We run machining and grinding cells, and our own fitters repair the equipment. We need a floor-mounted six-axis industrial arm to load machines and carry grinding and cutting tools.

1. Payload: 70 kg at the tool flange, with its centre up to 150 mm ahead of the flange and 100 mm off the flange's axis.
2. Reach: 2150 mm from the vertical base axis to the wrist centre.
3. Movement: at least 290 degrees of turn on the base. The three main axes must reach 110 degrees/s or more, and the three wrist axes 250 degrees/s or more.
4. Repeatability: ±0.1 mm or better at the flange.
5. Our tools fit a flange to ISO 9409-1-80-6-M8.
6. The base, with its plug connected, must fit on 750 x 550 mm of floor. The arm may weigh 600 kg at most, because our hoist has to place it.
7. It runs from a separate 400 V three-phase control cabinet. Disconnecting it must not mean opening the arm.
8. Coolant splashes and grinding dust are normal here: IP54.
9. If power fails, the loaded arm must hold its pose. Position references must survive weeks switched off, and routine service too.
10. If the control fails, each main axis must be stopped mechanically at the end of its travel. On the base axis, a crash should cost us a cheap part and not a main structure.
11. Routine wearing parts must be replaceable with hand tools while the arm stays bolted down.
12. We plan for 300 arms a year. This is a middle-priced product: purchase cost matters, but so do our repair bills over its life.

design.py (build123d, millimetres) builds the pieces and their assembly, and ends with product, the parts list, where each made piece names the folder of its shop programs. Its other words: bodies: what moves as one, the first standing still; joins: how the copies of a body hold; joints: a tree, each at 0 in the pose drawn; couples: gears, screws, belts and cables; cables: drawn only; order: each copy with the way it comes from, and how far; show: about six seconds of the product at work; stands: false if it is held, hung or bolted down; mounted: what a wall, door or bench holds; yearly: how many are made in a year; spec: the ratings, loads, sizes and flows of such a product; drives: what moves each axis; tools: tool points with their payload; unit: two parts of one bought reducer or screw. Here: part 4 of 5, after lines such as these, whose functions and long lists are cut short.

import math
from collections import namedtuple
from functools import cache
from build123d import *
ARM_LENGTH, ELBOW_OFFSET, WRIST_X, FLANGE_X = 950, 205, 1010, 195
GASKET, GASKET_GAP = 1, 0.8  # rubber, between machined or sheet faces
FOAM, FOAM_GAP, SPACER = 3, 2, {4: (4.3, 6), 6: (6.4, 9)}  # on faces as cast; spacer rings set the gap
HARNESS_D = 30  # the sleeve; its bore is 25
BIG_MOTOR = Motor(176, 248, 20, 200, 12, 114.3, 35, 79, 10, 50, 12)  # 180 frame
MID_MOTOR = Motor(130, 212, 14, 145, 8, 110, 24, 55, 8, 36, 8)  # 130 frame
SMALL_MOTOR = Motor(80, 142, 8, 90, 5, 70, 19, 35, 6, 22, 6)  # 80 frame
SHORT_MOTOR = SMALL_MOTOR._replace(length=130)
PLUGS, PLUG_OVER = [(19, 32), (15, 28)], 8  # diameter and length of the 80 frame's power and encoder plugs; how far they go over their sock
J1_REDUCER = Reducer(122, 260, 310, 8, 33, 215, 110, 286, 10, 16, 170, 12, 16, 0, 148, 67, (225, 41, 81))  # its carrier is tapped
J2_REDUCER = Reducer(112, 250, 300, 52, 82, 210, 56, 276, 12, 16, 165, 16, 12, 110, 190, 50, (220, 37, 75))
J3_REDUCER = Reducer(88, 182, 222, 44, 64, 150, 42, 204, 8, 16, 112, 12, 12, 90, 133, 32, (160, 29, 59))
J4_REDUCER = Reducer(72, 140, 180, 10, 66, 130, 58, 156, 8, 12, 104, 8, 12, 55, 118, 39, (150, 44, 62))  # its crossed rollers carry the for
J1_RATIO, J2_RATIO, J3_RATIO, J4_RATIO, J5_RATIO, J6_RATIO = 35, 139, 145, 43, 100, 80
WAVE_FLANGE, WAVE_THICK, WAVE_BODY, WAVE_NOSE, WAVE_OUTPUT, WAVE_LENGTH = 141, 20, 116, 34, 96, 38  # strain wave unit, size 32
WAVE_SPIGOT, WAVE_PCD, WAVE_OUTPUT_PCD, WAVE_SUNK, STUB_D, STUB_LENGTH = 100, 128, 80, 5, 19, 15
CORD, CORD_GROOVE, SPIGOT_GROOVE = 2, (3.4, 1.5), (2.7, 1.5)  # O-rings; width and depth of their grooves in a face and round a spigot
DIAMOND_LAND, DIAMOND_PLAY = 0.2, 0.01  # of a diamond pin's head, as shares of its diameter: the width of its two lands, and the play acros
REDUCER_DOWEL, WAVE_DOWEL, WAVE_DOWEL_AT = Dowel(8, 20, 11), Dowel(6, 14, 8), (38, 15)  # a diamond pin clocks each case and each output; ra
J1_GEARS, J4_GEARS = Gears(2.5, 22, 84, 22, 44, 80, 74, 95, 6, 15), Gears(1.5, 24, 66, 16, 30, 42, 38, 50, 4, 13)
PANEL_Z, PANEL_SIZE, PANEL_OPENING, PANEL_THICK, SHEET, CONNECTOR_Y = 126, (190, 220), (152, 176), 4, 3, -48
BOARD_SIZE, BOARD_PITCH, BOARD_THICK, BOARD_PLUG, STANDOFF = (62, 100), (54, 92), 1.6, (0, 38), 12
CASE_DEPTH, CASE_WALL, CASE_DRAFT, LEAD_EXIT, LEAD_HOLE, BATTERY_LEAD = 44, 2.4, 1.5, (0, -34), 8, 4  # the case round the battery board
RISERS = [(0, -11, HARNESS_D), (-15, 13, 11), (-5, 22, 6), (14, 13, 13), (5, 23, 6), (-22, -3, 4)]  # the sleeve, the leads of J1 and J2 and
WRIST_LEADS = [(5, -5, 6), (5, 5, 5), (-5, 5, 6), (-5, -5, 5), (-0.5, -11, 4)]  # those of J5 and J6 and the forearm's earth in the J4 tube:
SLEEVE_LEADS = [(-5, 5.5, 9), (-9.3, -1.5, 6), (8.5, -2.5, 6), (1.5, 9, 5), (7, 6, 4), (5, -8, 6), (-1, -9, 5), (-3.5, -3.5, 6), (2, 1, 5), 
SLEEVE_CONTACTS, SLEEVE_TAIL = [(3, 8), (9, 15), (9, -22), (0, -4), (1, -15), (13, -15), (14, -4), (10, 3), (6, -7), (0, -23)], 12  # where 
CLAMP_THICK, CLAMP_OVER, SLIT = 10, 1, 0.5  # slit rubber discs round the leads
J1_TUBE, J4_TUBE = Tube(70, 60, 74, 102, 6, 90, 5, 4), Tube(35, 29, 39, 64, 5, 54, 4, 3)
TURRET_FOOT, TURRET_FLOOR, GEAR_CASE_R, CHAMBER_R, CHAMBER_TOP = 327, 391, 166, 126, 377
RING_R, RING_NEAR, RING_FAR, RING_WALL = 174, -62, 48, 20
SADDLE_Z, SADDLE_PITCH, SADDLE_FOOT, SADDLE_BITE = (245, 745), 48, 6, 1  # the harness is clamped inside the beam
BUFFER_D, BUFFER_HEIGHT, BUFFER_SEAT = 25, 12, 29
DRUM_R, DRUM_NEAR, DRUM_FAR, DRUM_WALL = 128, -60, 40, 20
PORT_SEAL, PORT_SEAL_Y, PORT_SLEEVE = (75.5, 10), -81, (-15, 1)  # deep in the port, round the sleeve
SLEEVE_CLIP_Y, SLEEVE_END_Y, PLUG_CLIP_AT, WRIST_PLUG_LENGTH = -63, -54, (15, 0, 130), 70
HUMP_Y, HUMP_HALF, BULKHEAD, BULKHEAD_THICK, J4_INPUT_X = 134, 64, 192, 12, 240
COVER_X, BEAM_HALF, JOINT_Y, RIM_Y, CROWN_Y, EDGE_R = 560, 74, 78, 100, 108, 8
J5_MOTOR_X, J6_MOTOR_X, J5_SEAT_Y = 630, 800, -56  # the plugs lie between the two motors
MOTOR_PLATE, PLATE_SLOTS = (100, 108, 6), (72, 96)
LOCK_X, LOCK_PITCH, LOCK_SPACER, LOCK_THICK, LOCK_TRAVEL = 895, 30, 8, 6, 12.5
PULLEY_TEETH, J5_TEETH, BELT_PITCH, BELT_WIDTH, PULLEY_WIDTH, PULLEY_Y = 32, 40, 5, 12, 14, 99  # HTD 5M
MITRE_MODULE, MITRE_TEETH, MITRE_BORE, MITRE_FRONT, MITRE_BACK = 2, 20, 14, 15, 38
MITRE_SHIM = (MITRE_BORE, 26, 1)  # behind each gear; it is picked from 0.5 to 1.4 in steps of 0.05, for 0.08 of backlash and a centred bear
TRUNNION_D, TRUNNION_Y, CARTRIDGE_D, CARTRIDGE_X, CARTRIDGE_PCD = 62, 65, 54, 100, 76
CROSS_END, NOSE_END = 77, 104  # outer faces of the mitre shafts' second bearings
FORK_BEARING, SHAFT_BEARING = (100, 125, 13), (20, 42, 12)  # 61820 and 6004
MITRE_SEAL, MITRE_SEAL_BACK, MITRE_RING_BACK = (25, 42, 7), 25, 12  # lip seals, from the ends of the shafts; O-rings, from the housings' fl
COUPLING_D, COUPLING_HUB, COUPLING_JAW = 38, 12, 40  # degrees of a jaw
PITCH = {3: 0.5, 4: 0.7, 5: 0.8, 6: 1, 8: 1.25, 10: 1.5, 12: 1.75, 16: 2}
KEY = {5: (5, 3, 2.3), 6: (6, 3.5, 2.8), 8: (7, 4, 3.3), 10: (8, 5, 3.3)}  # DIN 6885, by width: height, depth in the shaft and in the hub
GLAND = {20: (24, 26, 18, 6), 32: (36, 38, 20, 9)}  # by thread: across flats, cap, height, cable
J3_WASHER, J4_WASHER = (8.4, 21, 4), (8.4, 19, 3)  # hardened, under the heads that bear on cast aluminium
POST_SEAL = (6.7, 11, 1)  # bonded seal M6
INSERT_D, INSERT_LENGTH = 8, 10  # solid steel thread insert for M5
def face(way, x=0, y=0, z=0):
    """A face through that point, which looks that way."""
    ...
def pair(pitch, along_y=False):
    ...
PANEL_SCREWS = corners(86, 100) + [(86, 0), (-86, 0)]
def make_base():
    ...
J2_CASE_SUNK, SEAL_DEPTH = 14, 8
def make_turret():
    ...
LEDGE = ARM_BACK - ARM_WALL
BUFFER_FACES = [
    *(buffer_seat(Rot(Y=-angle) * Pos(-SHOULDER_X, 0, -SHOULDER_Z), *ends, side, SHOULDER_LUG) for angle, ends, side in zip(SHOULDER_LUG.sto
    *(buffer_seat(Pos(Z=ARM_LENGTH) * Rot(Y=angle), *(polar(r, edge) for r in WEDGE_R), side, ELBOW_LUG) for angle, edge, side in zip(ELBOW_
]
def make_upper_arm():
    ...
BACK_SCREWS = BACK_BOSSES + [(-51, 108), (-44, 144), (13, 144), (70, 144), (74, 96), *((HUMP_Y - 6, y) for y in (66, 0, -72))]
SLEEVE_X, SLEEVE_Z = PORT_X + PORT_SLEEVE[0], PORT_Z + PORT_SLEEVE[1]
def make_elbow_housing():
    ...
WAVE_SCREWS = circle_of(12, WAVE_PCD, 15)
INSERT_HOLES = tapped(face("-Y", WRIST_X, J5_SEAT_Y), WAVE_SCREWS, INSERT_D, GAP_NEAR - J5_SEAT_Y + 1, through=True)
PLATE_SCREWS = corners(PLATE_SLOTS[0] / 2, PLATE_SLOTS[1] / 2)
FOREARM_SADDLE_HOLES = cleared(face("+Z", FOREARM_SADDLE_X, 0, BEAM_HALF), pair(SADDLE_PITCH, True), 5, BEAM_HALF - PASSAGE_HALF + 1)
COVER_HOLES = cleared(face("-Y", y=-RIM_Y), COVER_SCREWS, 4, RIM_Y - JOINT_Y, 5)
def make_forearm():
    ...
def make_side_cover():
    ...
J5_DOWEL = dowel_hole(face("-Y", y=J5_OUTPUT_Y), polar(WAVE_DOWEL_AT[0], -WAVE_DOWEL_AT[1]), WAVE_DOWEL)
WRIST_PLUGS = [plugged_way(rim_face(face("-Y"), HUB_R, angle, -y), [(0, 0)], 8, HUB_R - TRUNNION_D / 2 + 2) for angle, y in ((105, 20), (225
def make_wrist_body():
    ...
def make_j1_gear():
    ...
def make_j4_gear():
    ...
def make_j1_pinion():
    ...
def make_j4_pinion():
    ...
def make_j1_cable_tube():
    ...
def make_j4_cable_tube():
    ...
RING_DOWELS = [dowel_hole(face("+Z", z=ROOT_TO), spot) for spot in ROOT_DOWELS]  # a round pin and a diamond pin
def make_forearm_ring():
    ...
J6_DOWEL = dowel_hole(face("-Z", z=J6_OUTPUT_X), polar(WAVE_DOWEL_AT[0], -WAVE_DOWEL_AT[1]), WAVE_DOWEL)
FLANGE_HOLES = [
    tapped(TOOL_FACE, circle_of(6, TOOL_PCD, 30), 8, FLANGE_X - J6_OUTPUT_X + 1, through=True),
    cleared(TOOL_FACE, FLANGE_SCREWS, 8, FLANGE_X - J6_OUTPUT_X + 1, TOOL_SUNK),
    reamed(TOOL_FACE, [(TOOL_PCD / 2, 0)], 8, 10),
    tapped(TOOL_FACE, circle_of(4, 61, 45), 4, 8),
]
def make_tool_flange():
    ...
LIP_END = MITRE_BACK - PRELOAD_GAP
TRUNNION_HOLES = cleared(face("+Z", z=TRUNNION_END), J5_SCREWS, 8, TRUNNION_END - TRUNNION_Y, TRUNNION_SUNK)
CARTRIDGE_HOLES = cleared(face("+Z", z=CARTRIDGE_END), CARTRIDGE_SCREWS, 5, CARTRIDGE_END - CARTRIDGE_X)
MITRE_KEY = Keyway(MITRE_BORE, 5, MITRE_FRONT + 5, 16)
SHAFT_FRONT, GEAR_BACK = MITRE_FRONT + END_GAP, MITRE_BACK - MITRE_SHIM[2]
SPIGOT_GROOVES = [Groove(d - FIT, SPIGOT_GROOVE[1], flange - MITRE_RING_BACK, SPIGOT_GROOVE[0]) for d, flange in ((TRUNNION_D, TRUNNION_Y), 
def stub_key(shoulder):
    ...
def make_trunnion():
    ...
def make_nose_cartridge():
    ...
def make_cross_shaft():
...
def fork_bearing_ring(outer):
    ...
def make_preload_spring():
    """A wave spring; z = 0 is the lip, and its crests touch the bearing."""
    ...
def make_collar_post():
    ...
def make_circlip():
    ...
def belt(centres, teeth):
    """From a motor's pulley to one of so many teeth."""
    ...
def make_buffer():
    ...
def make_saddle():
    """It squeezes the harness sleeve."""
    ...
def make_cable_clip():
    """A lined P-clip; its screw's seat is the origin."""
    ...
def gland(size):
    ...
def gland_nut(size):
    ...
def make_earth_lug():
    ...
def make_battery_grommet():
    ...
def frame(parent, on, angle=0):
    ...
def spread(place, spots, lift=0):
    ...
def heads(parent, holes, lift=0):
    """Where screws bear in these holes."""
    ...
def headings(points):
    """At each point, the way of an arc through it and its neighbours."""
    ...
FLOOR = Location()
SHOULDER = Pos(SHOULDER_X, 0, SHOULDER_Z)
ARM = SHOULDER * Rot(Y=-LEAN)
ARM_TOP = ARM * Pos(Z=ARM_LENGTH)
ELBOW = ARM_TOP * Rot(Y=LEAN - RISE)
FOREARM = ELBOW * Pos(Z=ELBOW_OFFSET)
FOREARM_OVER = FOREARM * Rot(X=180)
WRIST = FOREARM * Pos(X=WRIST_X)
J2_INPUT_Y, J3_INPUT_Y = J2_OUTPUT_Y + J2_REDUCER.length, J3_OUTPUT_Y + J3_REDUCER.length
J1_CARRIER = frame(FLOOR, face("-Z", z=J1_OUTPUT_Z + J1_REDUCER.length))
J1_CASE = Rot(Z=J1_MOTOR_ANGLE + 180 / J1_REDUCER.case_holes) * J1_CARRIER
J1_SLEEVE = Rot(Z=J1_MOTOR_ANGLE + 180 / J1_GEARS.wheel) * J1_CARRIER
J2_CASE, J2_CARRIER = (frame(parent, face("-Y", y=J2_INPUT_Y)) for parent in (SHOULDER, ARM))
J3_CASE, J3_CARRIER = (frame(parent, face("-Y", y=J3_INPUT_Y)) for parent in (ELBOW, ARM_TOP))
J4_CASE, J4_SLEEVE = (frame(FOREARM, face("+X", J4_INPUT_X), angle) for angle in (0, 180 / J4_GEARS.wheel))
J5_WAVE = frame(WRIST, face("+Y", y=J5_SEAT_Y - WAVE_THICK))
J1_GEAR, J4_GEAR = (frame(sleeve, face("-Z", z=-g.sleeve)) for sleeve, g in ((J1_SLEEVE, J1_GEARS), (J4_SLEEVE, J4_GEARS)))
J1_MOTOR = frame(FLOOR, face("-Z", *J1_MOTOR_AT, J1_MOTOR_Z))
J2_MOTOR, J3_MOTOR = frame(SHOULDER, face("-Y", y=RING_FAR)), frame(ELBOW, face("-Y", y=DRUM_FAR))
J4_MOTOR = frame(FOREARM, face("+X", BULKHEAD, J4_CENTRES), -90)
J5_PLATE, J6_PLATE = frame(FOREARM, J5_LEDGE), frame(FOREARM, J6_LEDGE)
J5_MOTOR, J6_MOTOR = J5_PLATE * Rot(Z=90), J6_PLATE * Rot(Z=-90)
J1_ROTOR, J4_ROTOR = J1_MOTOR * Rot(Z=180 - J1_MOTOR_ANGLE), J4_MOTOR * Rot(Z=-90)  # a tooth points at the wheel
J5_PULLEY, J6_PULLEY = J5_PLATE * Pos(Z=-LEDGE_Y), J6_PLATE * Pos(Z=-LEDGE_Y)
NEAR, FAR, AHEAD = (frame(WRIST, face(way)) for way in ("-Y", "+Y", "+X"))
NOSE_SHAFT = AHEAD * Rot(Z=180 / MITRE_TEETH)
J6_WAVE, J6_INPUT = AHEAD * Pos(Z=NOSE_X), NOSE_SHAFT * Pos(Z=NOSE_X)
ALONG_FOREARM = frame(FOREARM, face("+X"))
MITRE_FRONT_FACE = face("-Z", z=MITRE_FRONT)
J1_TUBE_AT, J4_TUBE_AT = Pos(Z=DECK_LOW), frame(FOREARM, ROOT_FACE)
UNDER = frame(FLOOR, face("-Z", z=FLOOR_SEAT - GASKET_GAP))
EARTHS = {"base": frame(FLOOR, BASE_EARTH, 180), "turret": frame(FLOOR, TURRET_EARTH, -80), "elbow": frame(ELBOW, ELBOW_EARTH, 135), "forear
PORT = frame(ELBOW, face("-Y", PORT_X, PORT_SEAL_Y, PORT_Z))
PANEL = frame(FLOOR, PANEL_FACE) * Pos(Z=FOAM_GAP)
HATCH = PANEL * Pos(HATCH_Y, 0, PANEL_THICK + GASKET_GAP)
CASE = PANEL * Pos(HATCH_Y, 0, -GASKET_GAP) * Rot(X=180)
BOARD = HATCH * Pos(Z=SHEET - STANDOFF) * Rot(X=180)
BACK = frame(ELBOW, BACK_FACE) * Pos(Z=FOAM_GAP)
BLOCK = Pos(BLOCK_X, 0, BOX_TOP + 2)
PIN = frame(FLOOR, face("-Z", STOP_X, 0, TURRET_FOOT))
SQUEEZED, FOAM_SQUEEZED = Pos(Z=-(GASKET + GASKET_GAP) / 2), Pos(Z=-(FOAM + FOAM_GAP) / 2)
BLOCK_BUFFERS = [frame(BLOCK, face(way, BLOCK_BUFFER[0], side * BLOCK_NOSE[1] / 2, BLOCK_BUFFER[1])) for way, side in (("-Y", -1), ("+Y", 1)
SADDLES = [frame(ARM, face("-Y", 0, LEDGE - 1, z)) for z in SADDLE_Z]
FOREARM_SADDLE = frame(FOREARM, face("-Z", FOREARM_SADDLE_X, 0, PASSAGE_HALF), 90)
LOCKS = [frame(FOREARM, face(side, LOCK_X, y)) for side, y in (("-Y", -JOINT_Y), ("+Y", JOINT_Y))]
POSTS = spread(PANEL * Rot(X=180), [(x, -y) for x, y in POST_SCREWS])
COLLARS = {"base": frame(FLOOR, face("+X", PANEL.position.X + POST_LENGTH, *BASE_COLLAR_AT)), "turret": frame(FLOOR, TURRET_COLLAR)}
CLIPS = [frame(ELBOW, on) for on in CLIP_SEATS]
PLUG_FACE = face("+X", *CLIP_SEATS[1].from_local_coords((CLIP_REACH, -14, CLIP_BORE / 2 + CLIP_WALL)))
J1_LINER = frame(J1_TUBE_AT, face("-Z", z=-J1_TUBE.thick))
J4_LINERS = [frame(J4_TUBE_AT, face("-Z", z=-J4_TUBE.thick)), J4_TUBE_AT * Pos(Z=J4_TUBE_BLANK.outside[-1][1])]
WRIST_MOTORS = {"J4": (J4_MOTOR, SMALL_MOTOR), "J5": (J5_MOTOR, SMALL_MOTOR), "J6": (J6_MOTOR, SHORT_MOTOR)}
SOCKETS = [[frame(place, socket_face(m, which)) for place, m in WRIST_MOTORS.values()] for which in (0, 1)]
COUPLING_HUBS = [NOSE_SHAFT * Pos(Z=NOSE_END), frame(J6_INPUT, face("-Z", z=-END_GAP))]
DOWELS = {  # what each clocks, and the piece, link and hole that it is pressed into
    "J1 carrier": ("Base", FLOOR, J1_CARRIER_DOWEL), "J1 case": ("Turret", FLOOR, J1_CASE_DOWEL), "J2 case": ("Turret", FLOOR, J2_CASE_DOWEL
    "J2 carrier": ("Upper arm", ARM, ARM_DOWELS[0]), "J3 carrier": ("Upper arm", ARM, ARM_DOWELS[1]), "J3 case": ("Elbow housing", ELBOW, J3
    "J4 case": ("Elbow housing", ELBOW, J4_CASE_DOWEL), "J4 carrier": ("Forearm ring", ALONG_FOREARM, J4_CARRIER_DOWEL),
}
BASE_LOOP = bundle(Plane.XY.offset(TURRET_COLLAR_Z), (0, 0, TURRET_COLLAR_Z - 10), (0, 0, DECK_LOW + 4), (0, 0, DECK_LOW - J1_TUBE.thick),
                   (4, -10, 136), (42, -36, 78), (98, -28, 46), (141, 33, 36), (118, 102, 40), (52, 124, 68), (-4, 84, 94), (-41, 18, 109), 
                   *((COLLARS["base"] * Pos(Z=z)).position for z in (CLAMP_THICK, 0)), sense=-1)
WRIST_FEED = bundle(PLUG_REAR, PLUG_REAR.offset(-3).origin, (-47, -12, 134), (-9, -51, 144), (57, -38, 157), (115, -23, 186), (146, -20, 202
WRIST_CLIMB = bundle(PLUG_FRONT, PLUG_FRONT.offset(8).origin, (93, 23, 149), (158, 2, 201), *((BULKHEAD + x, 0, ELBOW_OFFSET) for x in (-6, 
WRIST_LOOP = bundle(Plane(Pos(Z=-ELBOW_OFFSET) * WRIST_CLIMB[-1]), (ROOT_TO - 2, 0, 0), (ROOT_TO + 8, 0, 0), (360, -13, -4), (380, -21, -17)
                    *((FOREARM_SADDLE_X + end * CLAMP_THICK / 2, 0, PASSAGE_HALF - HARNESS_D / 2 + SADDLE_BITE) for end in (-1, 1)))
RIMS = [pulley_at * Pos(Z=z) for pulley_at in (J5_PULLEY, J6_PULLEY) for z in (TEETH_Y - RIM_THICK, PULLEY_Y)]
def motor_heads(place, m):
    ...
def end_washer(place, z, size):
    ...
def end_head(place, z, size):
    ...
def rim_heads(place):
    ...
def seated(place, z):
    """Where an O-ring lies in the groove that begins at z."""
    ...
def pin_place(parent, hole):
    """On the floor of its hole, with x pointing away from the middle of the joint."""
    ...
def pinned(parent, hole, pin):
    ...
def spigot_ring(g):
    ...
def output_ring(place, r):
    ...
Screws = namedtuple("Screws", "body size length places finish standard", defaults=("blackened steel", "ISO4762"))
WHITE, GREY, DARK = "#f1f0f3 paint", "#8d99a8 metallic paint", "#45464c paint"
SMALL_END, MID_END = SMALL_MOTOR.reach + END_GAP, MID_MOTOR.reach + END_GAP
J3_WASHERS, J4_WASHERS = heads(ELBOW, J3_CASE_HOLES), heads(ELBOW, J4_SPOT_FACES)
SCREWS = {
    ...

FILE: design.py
    "Forearm saddle screw": Screws("forearm", 5, 16, heads(FOREARM, FOREARM_SADDLE_HOLES), WHITE),
    "Wrist grease plug": Screws("wrist", 8, 10, [place for holes in WRIST_PLUGS for place in heads(WRIST, holes)], WHITE, "ISO4026"),
    "J5 case screw": Screws("forearm", 5, 25, spread(frame(J5_WAVE, face("-Z", z=WAVE_SUNK)), WAVE_SCREWS)),
    "J5 output screw": Screws("wrist", 8, 130, heads(FAR, TRUNNION_HOLES)),
    "J5 input screw": Screws("J5 input", 6, 16, end_head(NEAR, WASHER_Y, 6)),
    "J5 motor screw": Screws("forearm", 5, 14, motor_heads(J5_MOTOR, SMALL_MOTOR)),
    "J5 plate screw": Screws("forearm", 5, 16, spread(J5_PLATE, PLATE_SCREWS, MOTOR_PLATE[2] + 1)),
    "J5 pulley screw": Screws("J5 rotor", 6, 16, end_head(J5_PULLEY, WASHER_Y, 6)),
    "J5 flange screw": Screws("J5 rotor", 3, 6, rim_heads(J5_PULLEY), standard="ISO7380"),
    "J6 motor screw": Screws("forearm", 5, 14, motor_heads(J6_MOTOR, SMALL_MOTOR)),
    "J6 plate screw": Screws("forearm", 5, 16, spread(J6_PLATE, PLATE_SCREWS, MOTOR_PLATE[2] + 1)),
    "J6 pulley screw": Screws("J6 rotor", 6, 16, end_head(J6_PULLEY, WASHER_Y, 6)),
    "J6 flange screw": Screws("J6 rotor", 3, 6, rim_heads(J6_PULLEY), standard="ISO7380"),
    "Pulley lock screw": Screws("forearm", 5, 25, [spot for place in LOCKS for spot in spread(place, pair(LOCK_PITCH), LOCK_SPACER + LOCK_THICK + 1)]),
    "Cross pulley screw": Screws("cross shaft", 6, 16, end_head(FAR, WASHER_Y, 6)),
    "Cross mitre screw": Screws("cross shaft", 5, 12, end_head(frame(FAR, MITRE_FRONT_FACE), 0, 5)),
    "Nose mitre screw": Screws("nose shaft", 5, 12, end_head(frame(NOSE_SHAFT, MITRE_FRONT_FACE), 0, 5)),
    "Coupling screw": Screws("nose shaft", 4, 12, [place for hub in COUPLING_HUBS for place in heads(hub, COUPLING_HOLES[0])]),
    "Cartridge screw": Screws("wrist", 5, 20, heads(AHEAD, CARTRIDGE_HOLES)),
    "J6 case screw": Screws("wrist", 5, 30, spread(J6_WAVE, WAVE_SCREWS, WAVE_THICK - WAVE_SUNK), WHITE),
    "Tool flange screw": Screws("flange", 8, 20, heads(AHEAD, FLANGE_HOLES[1])),
    "Near cover screw": Screws("forearm", 4, 25, heads(FOREARM, COVER_HOLES), WHITE),
    "Far cover screw": Screws("forearm", 4, 25, heads(FOREARM_OVER, COVER_HOLES), WHITE),
    "Plate screw": Screws("base", 6, 14, spread(PANEL, PANEL_SCREWS, PANEL_THICK), "zinc steel"),
    "Post screw": Screws("base", 6, 16, spread(PANEL, POST_SCREWS, PANEL_THICK + POST_SEAL[2]), "zinc steel"),
    "Connector screw": Screws("base", 4, 8, spread(PANEL, CONNECTOR_SCREWS, PANEL_THICK + 4), "zinc steel"),
    "Hatch screw": Screws("base", 4, 8, spread(HATCH, HATCH_SCREWS, SHEET), "zinc steel"),
    "Battery case screw": Screws("base", 4, 8, spread(CASE, CASE_SCREWS, SHEET), "zinc steel"),
    "Board screw": Screws("base", 3, 6, spread(BOARD, BOARD_SCREWS, BOARD_THICK), "zinc steel", "ISO7380"),
}


def screws(name):
    s = SCREWS[name]
    piece = grub(s.size, s.length) if s.standard == "ISO4026" else screw(s.size, s.length, (5.7, 1.65) if s.standard == "ISO7380" else None)
    return [place * piece for place in s.places]


if __name__ == "__main__":
    side_cover, side_gasket, motor_plate, motor_pulley = make_side_cover(), make_side_gasket(), make_motor_plate(), make_motor_pulley()
    wave_output, wave_generator, mitre_gear, circlip, buffer = make_wave_output(), make_wave_generator(), make_mitre_gear(), make_circlip(), make_buffer()
    pulley_flange, saddle, hatch_gasket, earth_lug = make_pulley_flange(), make_saddle(), make_hatch_gasket(), make_earth_lug()
    collar, j1_clamp, coupling, cable_clip, j4_liner = make_harness_collar(), make_j1_harness_clamp(), make_coupling(), make_cable_clip(), tube_liner(J4_TUBE)
    power_plug, encoder_plug, mitre_seal = motor_plug(0), motor_plug(1), lip_seal(*MITRE_SEAL)
    collar_post, preload_spring, pulley_lock = make_collar_post(), make_preload_spring(), make_pulley_lock()
    inner_ring, outer_ring = bush(20, 27, 12), bush(27.6, 42, 12)
    shaft_bearings = [shaft * Pos(Z=z) for shaft, end in ((FAR, CROSS_END), (NOSE_SHAFT, NOSE_END)) for z in (MITRE_BACK, end - SHAFT_BEARING[2])]
    assembly = Compound(children=[
        FLOOR * make_base(),  # Base
        UNDER * SQUEEZED * make_floor_gasket(),  # Floor gasket
        UNDER * make_floor_cover(),  # Floor cover
        *[place * earth_lug for place in EARTHS.values()],  # Earth lug
        *[place * Pos(Z=LUG_THICK) * bush(*LOCK_WASHER) for place in EARTHS.values()],  # Earth washer
        PANEL * FOAM_SQUEEZED * make_plate_gasket(),  # Plate gasket
        *[place * bush(*SPACER[6], FOAM_GAP) for place in spread(PANEL, PANEL_SCREWS, -FOAM_GAP)],  # Plate spacer
        PANEL * make_connector_plate(),  # Connector plate
        PANEL * Pos(CONNECTOR_Y, 0, PANEL_THICK) * make_connector(),  # Connector
        *[place * SQUEEZED * hatch_gasket for place in (HATCH, CASE)],  # Hatch gasket
        CASE * make_battery_case(),  # Battery case
        CASE * Pos(*LEAD_EXIT, CASE_DEPTH) * make_battery_grommet(),  # Battery grommet
        HATCH * make_battery_hatch(),  # Battery hatch
        *[place * Rot(X=180) * bush(3, 4.2, STANDOFF) for place in spread(HATCH, BOARD_SCREWS, SHEET)],  # Standoff
        BOARD * make_battery_board(),  # Battery board
        BLOCK * make_stop_block(),  # Stop block
        *[place * buffer for place in BLOCK_BUFFERS],  # J1 buffer
        J1_TUBE_AT * make_j1_cable_tube(),  # J1 cable tube
        seated(J1_TUBE_AT, 0) * o_ring(J1_TUBE.spigot + 1),  # J1 tube O-ring
        J1_LINER * tube_liner(J1_TUBE),  # J1 tube liner
        *[place * collar_post for place in POSTS],  # Collar post
        *[place * bush(*POST_SEAL) for place in spread(PANEL, POST_SCREWS, PANEL_THICK)],  # Post seal
        *[place * collar for place in COLLARS.values()],  # Harness collar
        COLLARS["turret"] * Pos(Z=-FOAM_GAP) * make_collar_gasket(),  # Collar gasket
        *[place * j1_clamp for place in (BASE_LOOP[-1], BASE_LOOP[0])],  # J1 harness clamp

        *[pinned(link, hole, REDUCER_DOWEL) for _, link, hole in DOWELS.values()],  # Reducer dowel
        J1_CARRIER * reducer_carrier(J1_REDUCER, J1_GEARS),  # J1 reducer carrier
        J1_CASE * reducer_case(J1_REDUCER, hollow=True),  # J1 reducer case
        J1_SLEEVE * reducer_sleeve(J1_REDUCER, J1_GEARS),  # J1 reducer input
        seated(J1_CASE, J1_REDUCER.flange_from) * o_ring(J1_REDUCER.body + 1),  # J1 case O-ring
        output_ring(J1_CARRIER, J1_REDUCER),  # J1 output O-ring
        J1_GEAR * make_j1_gear(),  # J1 gear
        FLOOR * make_turret(),  # Turret
        Pos(Z=CHAMBER_TOP + SEAL_DEPTH) * Rot(X=180) * lip_seal(J1_TUBE.d, J1_TUBE.d + 15),  # J1 lip seal
        PIN * make_stop_pin(),  # Stop pin
        J1_MOTOR * stator(MID_MOTOR),  # J1 motor stator
        J1_ROTOR * rotor(MID_MOTOR),  # J1 motor rotor
        J1_ROTOR * key(motor_key(MID_MOTOR)),  # J1 motor key
        seated(J1_MOTOR, -CORD_GROOVE[1]) * o_ring(MID_MOTOR.spigot + 1),  # J1 motor O-ring
        J1_ROTOR * make_j1_pinion(),  # J1 pinion
        end_washer(J1_ROTOR, MID_END, 8),  # J1 pinion washer
        J2_CASE * reducer_case(J2_REDUCER),  # J2 reducer case
        J2_CARRIER * reducer_carrier(J2_REDUCER),  # J2 reducer carrier
        J2_MOTOR * reducer_input(J2_REDUCER, BIG_MOTOR, RING_FAR - J2_INPUT_Y),  # J2 reducer input
        seated(J2_CASE, J2_REDUCER.flange_from) * o_ring(J2_REDUCER.body + 1),  # J2 case O-ring
        output_ring(J2_CARRIER, J2_REDUCER),  # J2 output O-ring
        J2_MOTOR * stator(BIG_MOTOR),  # J2 motor stator
        J2_MOTOR * rotor(BIG_MOTOR),  # J2 motor rotor
        J2_MOTOR * key(motor_key(BIG_MOTOR)),  # J2 motor key
        seated(J2_MOTOR, -CORD_GROOVE[1]) * o_ring(115),  # J2 motor O-ring
        ARM * make_upper_arm(),  # Upper arm
        *[frame(ARM, on) * buffer for on in BUFFER_FACES],  # Arm buffer
        *[place * saddle for place in (*SADDLES, FOREARM_SADDLE)],  # Saddle
        J3_CASE * reducer_case(J3_REDUCER),  # J3 reducer case
        J3_CARRIER * reducer_carrier(J3_REDUCER),  # J3 reducer carrier
        J3_MOTOR * reducer_input(J3_REDUCER, MID_MOTOR, DRUM_FAR - J3_INPUT_Y),  # J3 reducer input
        seated(J3_CASE, J3_REDUCER.flange_from) * o_ring(J3_REDUCER.body + 1),  # J3 case O-ring
        output_ring(J3_CARRIER, J3_REDUCER),  # J3 output O-ring
        J3_MOTOR * stator(MID_MOTOR),  # J3 motor stator
        J3_MOTOR * rotor(MID_MOTOR),  # J3 motor rotor
        J3_MOTOR * key(motor_key(MID_MOTOR)),  # J3 motor key
        seated(J3_MOTOR, -CORD_GROOVE[1]) * o_ring(MID_MOTOR.spigot + 1),  # J3 motor O-ring
        ELBOW * make_elbow_housing(),  # Elbow housing
        *[place * bush(*J3_WASHER) for place in J3_WASHERS],  # J3 case washer
        *[place * bush(*J4_WASHER) for place in J4_WASHERS],  # J4 case washer
        PORT * make_port_seal(),  # Port seal
        *[place * cable_clip for place in CLIPS],  # Cable clip
        frame(ELBOW, PLUG_FACE) * make_wrist_plug(),  # Wrist plug
        *[place * power_plug for place in SOCKETS[0]],  # Power plug
        *[place * encoder_plug for place in SOCKETS[1]],  # Encoder plug
        BACK * FOAM_SQUEEZED * make_elbow_gasket(),  # Elbow gasket
        *[place * bush(*SPACER[4], FOAM_GAP) for place in spread(BACK, BACK_SCREWS, -FOAM_GAP)],  # Elbow spacer
        BACK * make_elbow_cover(),  # Elbow cover
        BACK * Pos(*GLANDS[32], SHEET) * gland(32),  # Power gland
        BACK * Pos(*GLANDS[32]) * gland_nut(32),  # Power gland nut
        BACK * Pos(*GLANDS[20], SHEET) * gland(20),  # Encoder gland
        BACK * Pos(*GLANDS[20]) * gland_nut(20),  # Encoder gland nut
        ALONG_FOREARM * Pos(Z=BULKHEAD) * lip_seal(J4_TUBE.d, J4_TUBE.d + 12),  # J4 lip seal
        J4_MOTOR * stator(SMALL_MOTOR),  # J4 motor stator
        J4_ROTOR * rotor(SMALL_MOTOR),  # J4 motor rotor
        J4_ROTOR * key(motor_key(SMALL_MOTOR)),  # J4 motor key
        seated(J4_MOTOR, -CORD_GROOVE[1]) * o_ring(SMALL_MOTOR.spigot + 1),  # J4 motor O-ring
        J4_ROTOR * make_j4_pinion(),  # J4 pinion
        end_washer(J4_ROTOR, SMALL_END, 6),  # J4 pinion washer
        J4_GEAR * make_j4_gear(),  # J4 gear
        J4_CASE * reducer_case(J4_REDUCER, hollow=True),  # J4 reducer case
        J4_CASE * reducer_carrier(J4_REDUCER, J4_GEARS),  # J4 reducer carrier
        J4_SLEEVE * reducer_sleeve(J4_REDUCER, J4_GEARS),  # J4 reducer input
        seated(J4_CASE, J4_REDUCER.flange_from) * o_ring(J4_REDUCER.body + 1),  # J4 case O-ring
        output_ring(J4_CASE, J4_REDUCER),  # J4 output O-ring
        J4_TUBE_AT * make_j4_cable_tube(),  # J4 cable tube
        seated(J4_TUBE_AT, 0) * o_ring(J4_TUBE.spigot + 1),  # J4 tube O-ring
        *[place * j4_liner for place in J4_LINERS],  # J4 tube liner
        FOREARM * WRIST_LOOP[-1] * Pos(Z=-CLAMP_THICK) * make_j4_harness_clamp(),  # J4 harness clamp
        ALONG_FOREARM * make_forearm_ring(),  # Forearm ring
        pin_place(ALONG_FOREARM, RING_DOWELS[0]) * dowel(REDUCER_DOWEL.d, REDUCER_DOWEL.length),  # Ring dowel
        pinned(ALONG_FOREARM, RING_DOWELS[1], REDUCER_DOWEL),  # Ring diamond pin
        FOREARM * make_forearm(),  # Forearm
        *[place * bush(5, INSERT_D, INSERT_LENGTH) for place in heads(FOREARM, INSERT_HOLES, -INSERT_LENGTH)],  # Thread insert
        *[place * Pos(Y=-JOINT_Y - GASKET_GAP) * Rot(X=-90) * Pos(Z=GASKET_GAP) * SQUEEZED * side_gasket for place in (FOREARM, FOREARM_OVER)],  # Side gasket
        *[place * side_cover for place in (FOREARM, FOREARM_OVER)],  # Side cover
        *[place * motor_plate for place in (J5_PLATE, J6_PLATE)],  # Motor plate
        *[spot * bush(5.3, 10, 1) for place in (J5_PLATE, J6_PLATE) for spot in spread(place, PLATE_SCREWS, MOTOR_PLATE[2])],  # Plate washer
        *[spot * bush(5.3, 10, LOCK_SPACER) for place in LOCKS for spot in spread(place, pair(LOCK_PITCH))],  # Pulley lock spacer
        *[place * Pos(Z=LOCK_SPACER) * pulley_lock for place in LOCKS],  # Pulley lock
        *[spot * bush(5.3, 10, 1) for place in LOCKS for spot in spread(place, pair(LOCK_PITCH), LOCK_SPACER + LOCK_THICK)],  # Pulley lock washer
        *[place * motor_pulley for place in (J5_PULLEY, J6_PULLEY)],  # Motor pulley
        *[place * pulley_flange for place in RIMS],  # Pulley flange
        NEAR * make_j5_driven_pulley(),  # J5 driven pulley
        FAR * make_driven_pulley(),  # Driven pulley
        *[end_washer(place, WASHER_Y, 6) for place in (J5_PULLEY, J6_PULLEY, NEAR, FAR)],  # Pulley washer
        J5_MOTOR * stator(SMALL_MOTOR),  # J5 motor stator
        J5_PLATE * rotor(SMALL_MOTOR),  # J5 motor rotor
        J5_PLATE * key(motor_key(SMALL_MOTOR)),  # J5 motor key
        J5_PULLEY * Pos(Z=TEETH_Y + 1) * belt(WRIST_X - J5_MOTOR_X, J5_TEETH),  # J5 belt
        J6_MOTOR * stator(SHORT_MOTOR),  # J6 motor stator
        J6_PLATE * rotor(SHORT_MOTOR),  # J6 motor rotor
        J6_PLATE * key(motor_key(SHORT_MOTOR)),  # J6 motor key
        J6_PULLEY * Pos(Z=TEETH_Y + 1) * belt(WRIST_X - J6_MOTOR_X, PULLEY_TEETH),  # J6 belt
        J5_WAVE * wave_case("input"),  # J5 reducer case
        J5_WAVE * wave_output,  # J5 reducer output
        J5_WAVE * wave_generator,  # J5 wave generator
        J5_WAVE * key(WAVE_KEY),  # J5 input key
        WRIST * make_wrist_body(),  # Wrist body
        *[pinned(link, hole, WAVE_DOWEL) for link, hole in ((WRIST, J5_DOWEL), (AHEAD, J6_DOWEL))],  # Wrist dowel
        FAR * make_trunnion(),  # Trunnion
        FAR * Pos(Z=TRUNNION_Y) * fork_bearing_ring(outer=False),  # Fork bearing inner ring
        FAR * Pos(Z=TRUNNION_Y) * fork_bearing_ring(outer=True),  # Fork bearing outer ring
        AHEAD * make_nose_cartridge(),  # Nose cartridge
        *[place * Pos(Z=LIP_END) * preload_spring for place in (FAR, AHEAD)],  # Preload spring
        *[place * inner_ring for place in shaft_bearings],  # Bearing inner ring
        *[place * outer_ring for place in shaft_bearings],  # Bearing outer ring
        *[place * Pos(Z=end) * circlip for place, end in ((FAR, CROSS_END), (AHEAD, NOSE_END))],  # Circlip
        *[place * Pos(Z=end - MITRE_SEAL_BACK + MITRE_SEAL[2]) * Rot(X=180) * mitre_seal for place, end in ((FAR, CROSS_END), (AHEAD, NOSE_END))],  # Mitre lip seal
        FAR * Pos(Z=SPIGOT_GROOVES[0].start + SPIGOT_GROOVE[0] / 2) * o_ring(spigot_ring(SPIGOT_GROOVES[0])),  # Trunnion O-ring
        AHEAD * Pos(Z=SPIGOT_GROOVES[1].start + SPIGOT_GROOVE[0] / 2) * o_ring(spigot_ring(SPIGOT_GROOVES[1])),  # Cartridge O-ring
        FAR * make_cross_shaft(),  # Cross shaft
        NOSE_SHAFT * make_nose_shaft(),  # Nose shaft
        *[place * Pos(Z=GEAR_BACK) * bush(*MITRE_SHIM) for place in (FAR, NOSE_SHAFT)],  # Mitre shim
        *[place * mitre_gear for place in (FAR, NOSE_SHAFT)],  # Mitre gear
        *[place * key(MITRE_KEY) for place in (FAR, NOSE_SHAFT)],  # Mitre key
        *[end_washer(frame(place, MITRE_FRONT_FACE), 0, 5) for place in (FAR, NOSE_SHAFT)],  # Mitre washer
        FAR * key(stub_key(CROSS_END)),  # Cross shaft key
        NOSE_SHAFT * key(stub_key(NOSE_END)),  # Nose shaft key
        *[place * coupling for place in COUPLING_HUBS],  # Coupling
        COUPLING_HUBS[0] * Pos(Z=COUPLING_HUB) * make_coupling_spider(),  # Coupling spider
        J6_INPUT * key(WAVE_KEY),  # J6 input key
        J6_INPUT * wave_generator,  # J6 wave generator
        J6_WAVE * wave_case("output"),  # J6 reducer case
        J6_WAVE * wave_output,  # J6 reducer output
        seated(J6_WAVE, 0) * o_ring(WAVE_SPIGOT + 1),  # J6 case O-ring
        AHEAD * make_tool_flange(),  # Tool flange
        *screws("J1 case screw"),  # J1 case screw
        *screws("J1 carrier screw"),  # J1 carrier screw
        *screws("J1 tube screw"),  # J1 tube screw
        *screws("Deck plug"),  # Deck plug
        *screws("Base earth screw"),  # Base earth screw
        *screws("Turret earth screw"),  # Turret earth screw
        *screws("Elbow earth screw"),  # Elbow earth screw
        *screws("Forearm earth screw"),  # Forearm earth screw
        *screws("Floor screw"),  # Floor screw
        *screws("J1 gear screw"),  # J1 gear screw
        *screws("J1 pinion screw"),  # J1 pinion screw
        *screws("J1 motor screw"),  # J1 motor screw
        *screws("J1 drain plug"),  # J1 drain plug
        *screws("Base collar screw"),  # Base collar screw
        *screws("Turret collar screw"),  # Turret collar screw
        *screws("Base clamp screw"),  # Base clamp screw
        *screws("Turret clamp screw"),  # Turret clamp screw
        *screws("Stop pin screw"),  # Stop pin screw
        *screws("Stop block screw"),  # Stop block screw
        *screws("J1 grease plug"),  # J1 grease plug
        *screws("J2 bolt"),  # J2 bolt
        *screws("J2 case screw"),  # J2 case screw
        *screws("J2 motor screw"),  # J2 motor screw
        *screws("J2 draw bolt"),  # J2 draw bolt
        *screws("J2 grease plug"),  # J2 grease plug
        *screws("Arm grease plug"),  # Arm grease plug
        *screws("Saddle screw"),  # Saddle screw
        *screws("J3 bolt"),  # J3 bolt
        *screws("J3 case screw"),  # J3 case screw
        *screws("J3 motor screw"),  # J3 motor screw
        *screws("J3 draw bolt"),  # J3 draw bolt
        *screws("J3 grease plug"),  # J3 grease plug
        *screws("J4 case screw"),  # J4 case screw
        *screws("J4 bolt"),  # J4 bolt
        *screws("J4 tube screw"),  # J4 tube screw
        *screws("J4 grease plug"),  # J4 grease plug
        *screws("J4 gear screw"),  # J4 gear screw
        *screws("J4 pinion screw"),  # J4 pinion screw
        *screws("J4 motor screw"),  # J4 motor screw
        *screws("Elbow cover screw"),  # Elbow cover screw
        *screws("Clip screw"),  # Clip screw
        *screws("Ring screw"),  # Ring screw
        *screws("Ring grease plug"),  # Ring grease plug
        *screws("Forearm saddle screw"),  # Forearm saddle screw
        *screws("Wrist grease plug"),  # Wrist grease plug
        *screws("J5 case screw"),  # J5 case screw
        *screws("J5 output screw"),  # J5 output screw
        *screws("J5 input screw"),  # J5 input screw
        *screws("J5 motor screw"),  # J5 motor screw
        *screws("J5 plate screw"),  # J5 plate screw
        *screws("J5 pulley screw"),  # J5 pulley screw
        *screws("J5 flange screw"),  # J5 flange screw
        *screws("J6 motor screw"),  # J6 motor screw
        *screws("J6 plate screw"),  # J6 plate screw
        *screws("J6 pulley screw"),  # J6 pulley screw
        *screws("J6 flange screw"),  # J6 flange screw
        *screws("Pulley lock screw"),  # Pulley lock screw
        *screws("Cross pulley screw"),  # Cross pulley screw
        *screws("Cross mitre screw"),  # Cross mitre screw
        *screws("Nose mitre screw"),  # Nose mitre screw
        *screws("Coupling screw"),  # Coupling screw
        *screws("Cartridge screw"),  # Cartridge screw
        *screws("J6 case screw"),  # J6 case screw
        *screws("Tool flange screw"),  # Tool flange screw
        *screws("Near cover screw"),  # Near cover screw
        *screws("Far cover screw"),  # Far cover screw
        *screws("Plate screw"),  # Plate screw
        *screws("Post screw"),  # Post screw
        *screws("Connector screw"),  # Connector screw
        *screws("Hatch screw"),  # Hatch screw
        *screws("Battery case screw"),  # Battery case screw
        *screws("Board screw"),  # Board screw
    ])


# ================================================================ the product
COUNTS = {"Hatch gasket": 2, "Standoff": 4, "J1 buffer": 2, "Arm buffer": 4, "Side gasket": 2, "Side cover": 2, "Motor plate": 2, "Plate washer": 8, "Pulley lock": 2, "Pulley lock spacer": 4, "Pulley lock washer": 4,
          "Plate spacer": len(PANEL_SCREWS), "Elbow spacer": len(BACK_SCREWS), "J3 case washer": len(J3_WASHERS), "J4 case washer": len(J4_WASHERS), "Thread insert": len(WAVE_SCREWS),
          "Collar post": 2, "Post seal": 2, "Preload spring": 2, "Cable clip": 2, "J4 tube liner": 2, "Mitre lip seal": 2, "Coupling": 2, **{name: len(s.places) for name, s in SCREWS.items()}}


def copies(*names):
    """A piece's name stands for all its copies."""
    return [copy for name in names for copy in ([name] if name[0] == "@" or name.rpartition("-")[2].isdigit() else [f"{name}-{k + 1}" for k in range(COUNTS.get(name, 1))])]


def body(name, *pieces):
    return {name: copies(*pieces, *(n for n, s in SCREWS.items() if s.body == name))}


def point(place, x=0, y=0, z=0):
    return [round(v, 3) for v in (place * Pos(x, y, z)).position]


def way(place, x=0, y=0, z=1):
    return [round(v, 6) for v in (place * Pos(x, y, z)).position - place.position]


def made(folder, material, finish):
    return {"folder": folder, "material": material, "finish": finish}


def bought(name, finish="steel", grams=None, material="steel", holes=(), **more):
    threads = [{"male": False, "d": h.thread, "pitch": PITCH[h.thread], "from": point(h.face.location, x, y), "to": point(h.face.location, x, y, -h.thread_depth)}
               for h in holes if h.thread for x, y in h.spots]
    return {"bought": name, "finish": finish, "material": material, **({"grams": grams} if grams else {}), **({"threads": threads} if threads else {}), **more}


def socket_thread(end, which, male):
    return {"male": male, "d": motor_sockets(SMALL_MOTOR)[which][4], "pitch": 1, "from": point(end), "to": point(end, z=-PLUG_OVER)}


def servo(joint, m, rating, brake, grams):
    name = f"AC servo motor {rating}, 400 V, with 24 V {brake} Nm brake, shaft seal, thermal protector and 23-bit absolute encoder"
    sockets = [socket_thread(socket_face(m, which).location, which, True) for which in (0, 1)] if joint in WRIST_MOTORS else []
    return {f"{joint} motor stator": bought(name, DARK, 0.8 * grams, **({"threads": sockets} if sockets else {})), f"{joint} motor rotor": bought(name, grams=0.2 * grams, holes=[rotor_end_hole(m)]),
            f"{joint} motor key": key_piece(motor_key(m))}


def cycloidal(joint, r, rating, grams, gears=None):
    name = f"{'hollow ' if gears else ''}cycloidal reducer {rating}"
    return {f"{joint} reducer case": bought(name, WHITE, grams[0], holes=[case_holes(r)]), f"{joint} reducer carrier": bought(name, grams=grams[1], holes=[carrier_holes(r)]),
            f"{joint} reducer input": bought(name, grams=grams[2], holes=[sleeve_holes(gears)] if gears else []), f"{joint} case O-ring": o_ring_piece(r.body + 1),
            f"{joint} output O-ring": o_ring_piece(r.face_ring)}


def strain_wave(joint, rating, finish):
    name = f"sealed strain wave reducer size 32, {rating}, with input shaft and crossed roller bearing"
    return {f"{joint} reducer case": bought(name, finish, 1700), f"{joint} reducer output": bought(name, grams=1200, holes=WAVE_OUTPUT_HOLES),
            f"{joint} wave generator": bought(name, grams=300, holes=[WAVE_INPUT_HOLE]), f"{joint} input key": key_piece(WAVE_KEY)}


def key_piece(k):
    return bought(f"parallel key DIN 6885 A {k.width}x{KEY[k.width][0]}x{k.length}")


def diamond_piece(pin):
    return bought(f"hardened diamond locating pin {pin.d}x{pin.length}, round r6 shank {pin.sunk} long, relieved head {pin.d * (1 - DIAMOND_PLAY):g} across")


def o_ring_piece(bore):
    return {"bought": f"ORING {bore}x{CORD}", "material": "rubber NBR"}


def gland_pieces(name, size):
    thread = {"male": False, "d": size, "pitch": 1.5, "from": [0, 0, 0], "to": [0, 0, -GLAND_NUT]}
    gland_thread = {**thread, "male": True, "to": [0, 0, -8]}
    return {f"{name} gland": bought(f"split cable gland M{size}x1.5 for a {GLAND[size][3]} mm lead with its plug on", "grey plastic", material="PA6", threads=[gland_thread]),
            f"{name} gland nut": bought(f"gland lock nut M{size}x1.5", material="brass", threads=[thread])}


def buffer_piece(finish):
    return bought(f"polyurethane buffer {BUFFER_D}x{BUFFER_HEIGHT} with M8 stud", finish, 14, "rubber",
                  threads=[{"male": True, "d": 8, "pitch": PITCH[8], "from": [0, 0, 0], "to": [0, 0, -BUFFER_STUD]}])


def hinge(name, on, moves, place, z=0, **more):
    return {"name": name, "type": "hinge", "on": on, "moves": moves, "at": point(place, z=z), "axis": way(place), **more}


def put(names, place, travel):
    """They come in against the z of that place; a negative travel comes from the other side."""
    return {"put": copies(*([names] if isinstance(names, str) else names)), "from": way(place, z=math.copysign(1, travel)), "travel": abs(travel)}


def first(*names):
    return {"put": copies(*names)}


def drive_in(name, deep=0, which=None):
    s = SCREWS[name]
    which = which or range(len(s.places))
    return put([f"{name}-{k + 1}" for k in which], s.places[which[0]], s.length + deep + 2)


def key_in(name, place):
    return put(name, place * Rot(Y=90), 8)


def group(name, *steps):
    return {"group": name, "steps": list(steps)}


def motor_steps(joint, place, sealed=True):
    return [first(f"{joint} motor stator", f"{joint} motor rotor"), key_in(f"{joint} motor key", place), *([put(f"{joint} motor O-ring", place, 90)] if sealed else [])]


def geared_motor(joint, place):
    return group(f"{joint} motor", *motor_steps(joint, place), put(f"{joint} reducer input", place, 80), drive_in(f"{joint} draw bolt", 20))


def reducer_parts(joint):
    return [f"{joint} reducer {part}" for part in ("case", "carrier", *(["input"] if joint in ("J1", "J4") else []))]


def sealed_reducer(joint, place):
    return group(f"{joint} reducer", first(*reducer_parts(joint)), put(f"{joint} output O-ring", place, 5))


def dowels(*names):
    return [f"Reducer dowel-{list(DOWELS).index(name) + 1}" for name in names]


def dowel_in(name):
    _, link, hole = DOWELS[name]
    return put(dowels(name), frame(link, hole.face), hole.depth + 2)


def collar_steps(link, travel):
    """The collar is shut on the harness first, and then screwed down."""
    k, name = list(COLLARS).index(link) + 1, link.capitalize()
    return [group(f"{link} collar", first(f"Harness collar-{k}"), put(f"J1 harness clamp-{k}", COLLARS[link], 12), drive_in(f"{name} clamp screw")),
            put(f"@{link} collar", COLLARS[link], travel), drive_in(f"{name} collar screw")]


def plug_steps(joint):
    k = list(WRIST_MOTORS).index(joint)
    return [put(f"{name} plug-{k + 1}", SOCKETS[which][k], PLUG_OVER + 2) for which, name in enumerate(("Power", "Encoder"))]


def earth_parts(link):
    return [f"Earth {part}-{list(EARTHS).index(link) + 1}" for part in ("lug", "washer")]


def earth_steps(link):
    return [*(put(part, EARTHS[link], 8) for part in earth_parts(link)), drive_in(f"{link.capitalize()} earth screw")]


def wave_parts(joint):
    return [f"{joint} reducer case", f"{joint} reducer output", f"{joint} wave generator"]


def wrist_motor_steps(joint, k, place):
    return [group(f"{joint} flanged pulley", first(f"Motor pulley-{k}"), put(f"Pulley flange-{2 * k - 1}", place, -30), put(f"Pulley flange-{2 * k}", place, 5),
                  drive_in(f"{joint} flange screw", which=range(3)), drive_in(f"{joint} flange screw", which=range(3, 6))),
            group(f"{joint} motor", *motor_steps(joint, place, False), put(f"Motor plate-{k}", place, 40), drive_in(f"{joint} motor screw"),
                  put(f"@{joint} flanged pulley", place, 40), put(f"Pulley washer-{k}", place, 10), drive_in(f"{joint} pulley screw", 6)),
            put(f"@{joint} motor", place, 180), put([f"Plate washer-{4 * k - i}" for i in range(4)], place, 20), drive_in(f"{joint} plate screw", 15),
            {"put": [f"{joint} belt-1"], "in_place": "wound"},  # the endless belt is slipped on from the side before the plate is drawn back and tightened
            put([f"Pulley lock spacer-{n}" for n in (2 * k - 1, 2 * k)], LOCKS[k - 1], 20), put(f"Pulley lock-{k}", LOCKS[k - 1], 20),
            put([f"Pulley lock washer-{n}" for n in (2 * k - 1, 2 * k)], LOCKS[k - 1], 20), drive_in("Pulley lock screw", which=range(2 * k - 2, 2 * k))]


def mitre_steps(name, k, housing, place):
    """The wave spring and a shaft with its inner bearing go into their housing; seal and outer bearing follow, and shim and mitre gear from the other side."""
    rings = [[f"Bearing {side} ring-{n}" for side in ("inner", "outer")] for n in (2 * k - 1, 2 * k)]
    return [group(f"{name} shaft with bearing", first(f"{name} shaft"), put(rings[0], place, -40)),
            first(housing), put(f"Preload spring-{k}", place, 80), put(f"@{name} shaft with bearing", place, 100), put(f"Mitre lip seal-{k}", place, 45), put(rings[1], place, 30), put(f"Circlip-{k}", place, 25),
            key_in(f"{name} shaft key", place), put(f"Mitre shim-{k}", place, -30), key_in(f"Mitre key-{k}", place), put(f"Mitre gear-{k}", place, -30), put(f"Mitre washer-{k}", place, -5), drive_in(f"{name} mitre screw")]


def cable(d, *stations):
    """Stations: (body, its frame, point)."""
    points = [Vector(point(place, *p)) for _, place, p in stations]
    return {"d": d, "finish": "black rubber", "through": [[s[0], [round(v, 1) for v in p], [round(v, 3) for v in w]] for s, p, w in zip(stations, points, headings(points))]}


def run(name, place, *points):
    return [(name, place, p) for p in points]


def bundled(name, parent, frames, x, y):
    return [(name, parent * place, (x, y, 0)) for place in frames]


def plugged(name, place, m, which, lead=4):
    """The last two stations of a lead, at a motor's power (0) or encoder (1) plug."""
    end = PLUGS[which][1] - PLUG_OVER if m.frame == SMALL_MOTOR.frame else 0
    return run(name, frame(place, socket_face(m, which)), (0, 0, end + lead), (0, 0, end))


def earthed(link):
    """The last two stations of an earth lead, at its lug."""
    return run(link, EARTHS[link], *((LUG_LENGTH + out, 0, LUG_BARREL / 2 + 0.2) for out in (8, 0)))


def contact(across, down, lead=4):
    """The first two stations of a lead, at the base's connector."""
    return run("base", PANEL, *((CONNECTOR_Y + across, down, CONTACTS - out) for out in (0, lead)))

def sleeve_tail(x, y, *depths):
    """Stations in the sleeve's end behind the base's collar."""
    return run("base", BASE_LOOP[-1], *((RISERS[0][0] + x, RISERS[0][1] + y, depth - SLEEVE_TAIL) for depth in depths))


def rising(k, start, *beyond):
    """A cable through the base's collar, round the loop and up the J1 tube to the turret's collar."""
    x, y, d = RISERS[k]
    return cable(d, *start, *bundled("base", FLOOR, BASE_LOOP[:1:-1], x, y), *run("turret", BASE_LOOP[0], (x, y, 0), (x, y, CLAMP_THICK)), *beyond)


def branch(k, *onward, end):
    """A lead that leaves the sleeve behind the clip in the elbow."""
    x, z, d = SLEEVE_LEADS[k]
    return cable(d, *run("elbow", ELBOW, *((SLEEVE_X + x, SLEEVE_END_Y - back, SLEEVE_Z + z) for back in (6, 0)), *onward), *end)


def through_gland(size):
    return run("elbow", BACK, *((*GLANDS[size], out) for out in (-8, -2, 21, 25)))


def to_wrist(k, *beyond, end):
    """A lead from the wrist plug through the J4 tube, round the coil in the forearm's root and through the saddle."""
    y, z, d = WRIST_LEADS[k]
    return cable(d, *bundled("elbow", ELBOW, WRIST_CLIMB, y, z), *bundled("forearm", FOREARM, WRIST_LOOP[1:], y, z), *run("forearm", FOREARM, *beyond), *end)


# The cabinet holds the fuses and the six drives; its two-channel stop circuit takes their power away and drops the brakes. Rails, all by the base's connector:
#   400 V three-phase from each drive: J1 and J3 9 A (27 peak) on 1.5 mm2, J2 16 A (42 peak) on 4 mm2, J4 to J6 4 A (12 peak) on 0.5 mm2, in the power leads
#   24 V from each drive's brake output: J1 and J3 0.9 A, J2 1.2 A, J4 to J6 0.5 A, on a pair in the power leads
#   5 V, 0.15 A and serial data, with the winding's temperature, at each drive's encoder input, in the encoder leads
#   3.6 V, 0.2 mA from the battery board, limited to 16 mA, by the battery lead to the connector, and on in the encoder leads
#   earth: a core in each power lead, and a 4 mm2 lead each to a screw on a bare spot of base, turret, elbow and forearm; the upper arm carries only sheathed leads in their sleeve
# The leads are thin-walled ETFE torsion cable with a PUR sheath, for 360 degrees a metre. The ten of J3 to J6 run in the sleeve as far as the elbow, greased, and fill 53% of its bore:
# it is a smooth, spiral-reinforced PUR hose of 25 x 30 that bends to R45.
# The harness is wired to the connector and clamped in the base's collar on the plate, outside the base. Plate, posts, collar and connector go in and come out as one: the loop of J1 pays out the 0.2 m.
# Those of J5 and J6 are parted at the wrist plug, so that the forearm is wired and tested on the bench; their plugs pass the J4 tube one after the other.
# On J1 to J3 a barrel is a socket with its plug on; the power plugs are angled
CONTACTS = PANEL_THICK - 22
CABLES = [
    rising(0, sleeve_tail(0, 0, 0), *run("turret", FLOOR, (0, -18, 439), (4, -85, 477), (7, -155, 459), (11, -215, 433), (82, -306, 474), (147, -254, 587)),
           *run("upper arm", ARM, (-15, -200, 38), (3, -185, 105), (8, -168, 184), *((0, LEDGE - 1 - HARNESS_D / 2, z + end) for z in SADDLE_Z for end in (-9, 9)), (13, -173, 839), (7, -200, 896)),
           *run("elbow", ELBOW, (-2, -215, 6), (5, -210, 72), (46, -200, 133), (114, -191, 180), (160, -147, 211), *((SLEEVE_X, y, SLEEVE_Z) for y in (PORT_SEAL_Y - PORT_SEAL[1], PORT_SEAL_Y, SLEEVE_END_Y)))),
    rising(1, contact(-5, 22), *run("turret", FLOOR, (-4, 20, 445), (51, 64, 471), (73, 129, 464), (57, 195, 460), (17, 229, 485), (-7, 235, 522), (-16, 236, 541))),
    rising(2, contact(-11, 10), *run("turret", FLOOR, (5, 35, 443), (47, 71, 484), (67, 140, 489), (70, 220, 509), (60, 266, 550)), *plugged("turret", J1_MOTOR, MID_MOTOR, 1, 12)),
    rising(3, contact(-8, -16), *run("turret", FLOOR, (24, 22, 443), (79, 83, 471), (84, 150, 455), (82, 186, 459), (116, 239, 491), (146, 244, 498), (156, 244, 498))),
    rising(4, contact(-12, -2), *run("turret", FLOOR, (14, 32, 432), (69, 82, 426), (104, 175, 419), (152, 258, 445)), *plugged("turret", J2_MOTOR, BIG_MOTOR, 1, 12)),
    *(cable(d, *contact(*at), *sleeve_tail(x, y, 0, 6)) for (x, y, d), at in zip(SLEEVE_LEADS, SLEEVE_CONTACTS)),
    branch(0, (145, -15, 214), (104, 1, 186), (76, 7, 175), (46, 42, 166),
           end=through_gland(32) + run("elbow", ELBOW, (-60, 80, 250), (-112, 115, 195), (-134, 140, 49), (-120, 168, -45), (-69, 186, -97), (-23, 189, -104), (-13, 189, -104))),
    branch(1, (135, -25, 215), (75, -40, 203), (44, -34, 180), (33, 5, 175),
           end=through_gland(20) + run("elbow", ELBOW, (-62, 53, 238), (-99, 85, 166), (-145, 125, 60), (-128, 180, -40), (-64, 216, -114), (-10, 222, -153)) + plugged("elbow", J3_MOTOR, MID_MOTOR, 1, 30)),
    branch(2, (168, -9, 187), (133, -41, 146), (106, -64, 179), end=plugged("elbow", J4_MOTOR, SMALL_MOTOR, 0)),
    branch(3, (147, -21, 252), (82, -47, 244), end=plugged("elbow", J4_MOTOR, SMALL_MOTOR, 1)),
    *(branch(5 + k, end=bundled("elbow", ELBOW, WRIST_FEED[-2::-1], y, z)) for k, (y, z, _) in enumerate(WRIST_LEADS)),
    to_wrist(0, (609, 1, 50), (689, 20, 57), (734, 25, 53), (747, 36, 21), end=plugged("forearm", J5_MOTOR, SMALL_MOTOR, 0)),
    to_wrist(1, (609, 14, 61), (672, 28, 49), (728, 35, 45), (742, 62, 11), end=plugged("forearm", J5_MOTOR, SMALL_MOTOR, 1)),
    to_wrist(2, (610, -12, 55), (659, -26, 52), (677, -28, 26), end=plugged("forearm", J6_MOTOR, SHORT_MOTOR, 0)),
    to_wrist(3, (610, -12, 47), (660, -34, 51), (686, -47, 25), end=plugged("forearm", J6_MOTOR, SHORT_MOTOR, 1)),
    cable(BATTERY_LEAD, *run("base", BOARD, (*BOARD_PLUG, BOARD_THICK), (*BOARD_PLUG, 15)),  # its loop lets the hatch come out with the lead plugged in
          *run("base", CASE, (10, 27, 34), (22, 2, 33), (14, -24, 28), (*LEAD_EXIT, CASE_DEPTH - 4), (*LEAD_EXIT, CASE_DEPTH + 16)),
          *run("base", PANEL, (20, 4, -80), (-14, -32, -66)), *contact(0, -36, 20)[::-1]),
    cable(4, *contact(11, -36, 10),  # its loop lets the connector plate come out with its posts
          *run("base", FLOOR, (-235, -29, 173), (-197, -3, 170), (-167, 24, 119), (-185, 52, 68), (-232, 65, 95), (-204, 48, 160), (-160, 10, 181)), *earthed("base")),
    rising(5, contact(3, 28), *run("turret", FLOOR, (-27, 3, 424), (-56, 25, 428), (-86, 40, 406)), *earthed("turret")),
    branch(4, (180, -36, 235), end=earthed("elbow")),
    to_wrist(4, (623, 8, 62), (678, 13, 46), (684, 46, 29), (690, 60, 36), end=earthed("forearm")),
]
IRON, LIGHT, RUBBER = "ductile iron", "aluminium A356", "rubber NBR"  # the aluminium is not aged to T6: its threads and seats are sized for it as cast
J2_AXIS, J3_AXIS = frame(SHOULDER, face("+Y")), frame(ARM_TOP, face("+Y"))

product = {
    "name": "Six-axis industrial arm, 70 kg, 2150 mm",
    "yearly": 300,
    "pieces": {
        "Base": made("base", IRON, GREY),
        "Turret": made("turret", IRON, WHITE),
        "Upper arm": made("upper_arm", IRON, WHITE),
        "Elbow housing": made("elbow_housing", LIGHT, WHITE),
        "Forearm": made("forearm", LIGHT, WHITE),
        "Side cover": made("side_cover", LIGHT, WHITE),
        "Wrist body": made("wrist_body", LIGHT, WHITE),
        "Forearm ring": made("forearm_ring", "steel C45", WHITE),
        "Tool flange": made("tool_flange", "alloy steel 42CrMo4", "blackened steel"),
        "Trunnion": made("trunnion", "steel C45", "steel"),
        "Nose cartridge": made("nose_cartridge", "steel C45", "steel"),
        "Cross shaft": made("cross_shaft", "alloy steel 42CrMo4", "steel"),
        "Nose shaft": made("nose_shaft", "alloy steel 42CrMo4", "steel"),
        # The bar is bought quenched and tempered to 300 HB and the teeth are hobbed twice, last of all, so no quench moves them: grade 7, and they run in.
        # Their flanks see 380 MPa at the rated torque and 660 at the peak, and bear 760 for good.
        **{f"{joint} {kind}": made(f"{joint.lower()}_{kind}", "alloy steel 42CrMo4", "steel") for joint in ("J1", "J4") for kind in ("gear", "pinion")},
        "J1 cable tube": made("j1_cable_tube", "steel C45", "steel"),
        "J4 cable tube": made("j4_cable_tube", "steel C45", "steel"),
        "Motor pulley": made("motor_pulley", "aluminium 7075-T6", "aluminium"),
        "Driven pulley": made("driven_pulley", "aluminium 7075-T6", "aluminium"),
        "J5 driven pulley": made("j5_driven_pulley", "aluminium 7075-T6", "aluminium"),
        "Pulley flange": made("pulley_flange", "aluminium 5052-H32", "aluminium"),
        "Motor plate": made("motor_plate", "mild steel S235", "zinc steel"),
        "Pulley lock": made("pulley_lock", "mild steel S235", "zinc steel"),
        "Harness collar": made("harness_collar", "aluminium 5052-H32", WHITE),
        "Stop pin": made("stop_pin", "structural steel S355", "zinc steel"),
        "Stop block": made("stop_block", "mild steel S235", GREY),
        "Connector plate": made("connector_plate", "mild steel S235", GREY),
        "Floor cover": made("floor_cover", "steel DC01", GREY),
        "Battery hatch": made("battery_hatch", "steel DC01", GREY),
        "Elbow cover": made("elbow_cover", "aluminium 5052-H32", WHITE),
        "Plate gasket": made("plate_gasket", "foam", "black rubber"),  # closed cells, as the elbow's
        "Collar gasket": made("collar_gasket", "foam", "white plastic"),
        "Floor gasket": made("floor_gasket", RUBBER, "black rubber"),
        "Hatch gasket": made("hatch_gasket", RUBBER, "black rubber"),
        "Elbow gasket": made("elbow_gasket", "foam", "white plastic"),
        "Side gasket": made("side_gasket", "silicone", "white plastic"),
        "Port seal": made("port_seal", "silicone", "white plastic"),
        "J1 harness clamp": made("j1_harness_clamp", RUBBER, "black rubber"),
        "J4 harness clamp": made("j4_harness_clamp", RUBBER, "black rubber"),
        "Battery case": made("battery_case", "ABS V0", "black plastic"),
        "Battery board": made("battery_board", "FR4", "green plastic"),
        **servo("J1", MID_MOTOR, "3 kW, 14.3 Nm, to 3000 rpm, 130 frame", 18, 13000),
        **servo("J2", BIG_MOTOR, "5.5 kW, 35 Nm, to 3000 rpm, 180 frame", 50, 28000),
        **servo("J3", MID_MOTOR, "3 kW, 14.3 Nm, to 3000 rpm, 130 frame", 18, 13000),
        **servo("J4", SMALL_MOTOR, "1 kW, 3.2 Nm, to 6000 rpm, 80 frame", 4, 3800),
        **servo("J5", SMALL_MOTOR, "1 kW, 3.2 Nm, to 6000 rpm, 80 frame", 4, 3800),
        **servo("J6", SHORT_MOTOR, "0.75 kW, 2.4 Nm, to 5000 rpm, 80 frame", 3.2, 3200),
        **cycloidal("J1", J1_REDUCER, f"{J1_RATIO}:1, 1960 Nm rated", (18500, 23000, 3500), J1_GEARS),
        **cycloidal("J2", J2_REDUCER, f"{J2_RATIO}:1, 3700 Nm rated", (14400, 26400, 1400)),
        **cycloidal("J3", J3_REDUCER, f"{J3_RATIO}:1, 1600 Nm rated", (5200, 9300, 500)),
        **cycloidal("J4", J4_REDUCER, f"size 180, {J4_RATIO}:1, 490 Nm rated, with a crossed roller bearing 120x180x25 (C 67 kN) for 3300 Nm of tilt (6600 momentary)", (5300, 4900, 800), J4_GEARS),
        **strain_wave("J5", f"{J5_RATIO}:1, 281 Nm mean, 433 Nm peak", "steel"),
        **strain_wave("J6", f"{J6_RATIO}:1, 217 Nm mean, 395 Nm peak", WHITE),
        "J1 motor O-ring": o_ring_piece(MID_MOTOR.spigot + 1),
        "J2 motor O-ring": o_ring_piece(115),
        "J3 motor O-ring": o_ring_piece(MID_MOTOR.spigot + 1),
        "J4 motor O-ring": o_ring_piece(SMALL_MOTOR.spigot + 1),
        "J6 case O-ring": o_ring_piece(WAVE_SPIGOT + 1),
        "J1 tube O-ring": o_ring_piece(J1_TUBE.spigot + 1),
        "J4 tube O-ring": o_ring_piece(J4_TUBE.spigot + 1),
        "J1 lip seal": bought("radial shaft seal 70x85x8", "black rubber", 30, RUBBER),
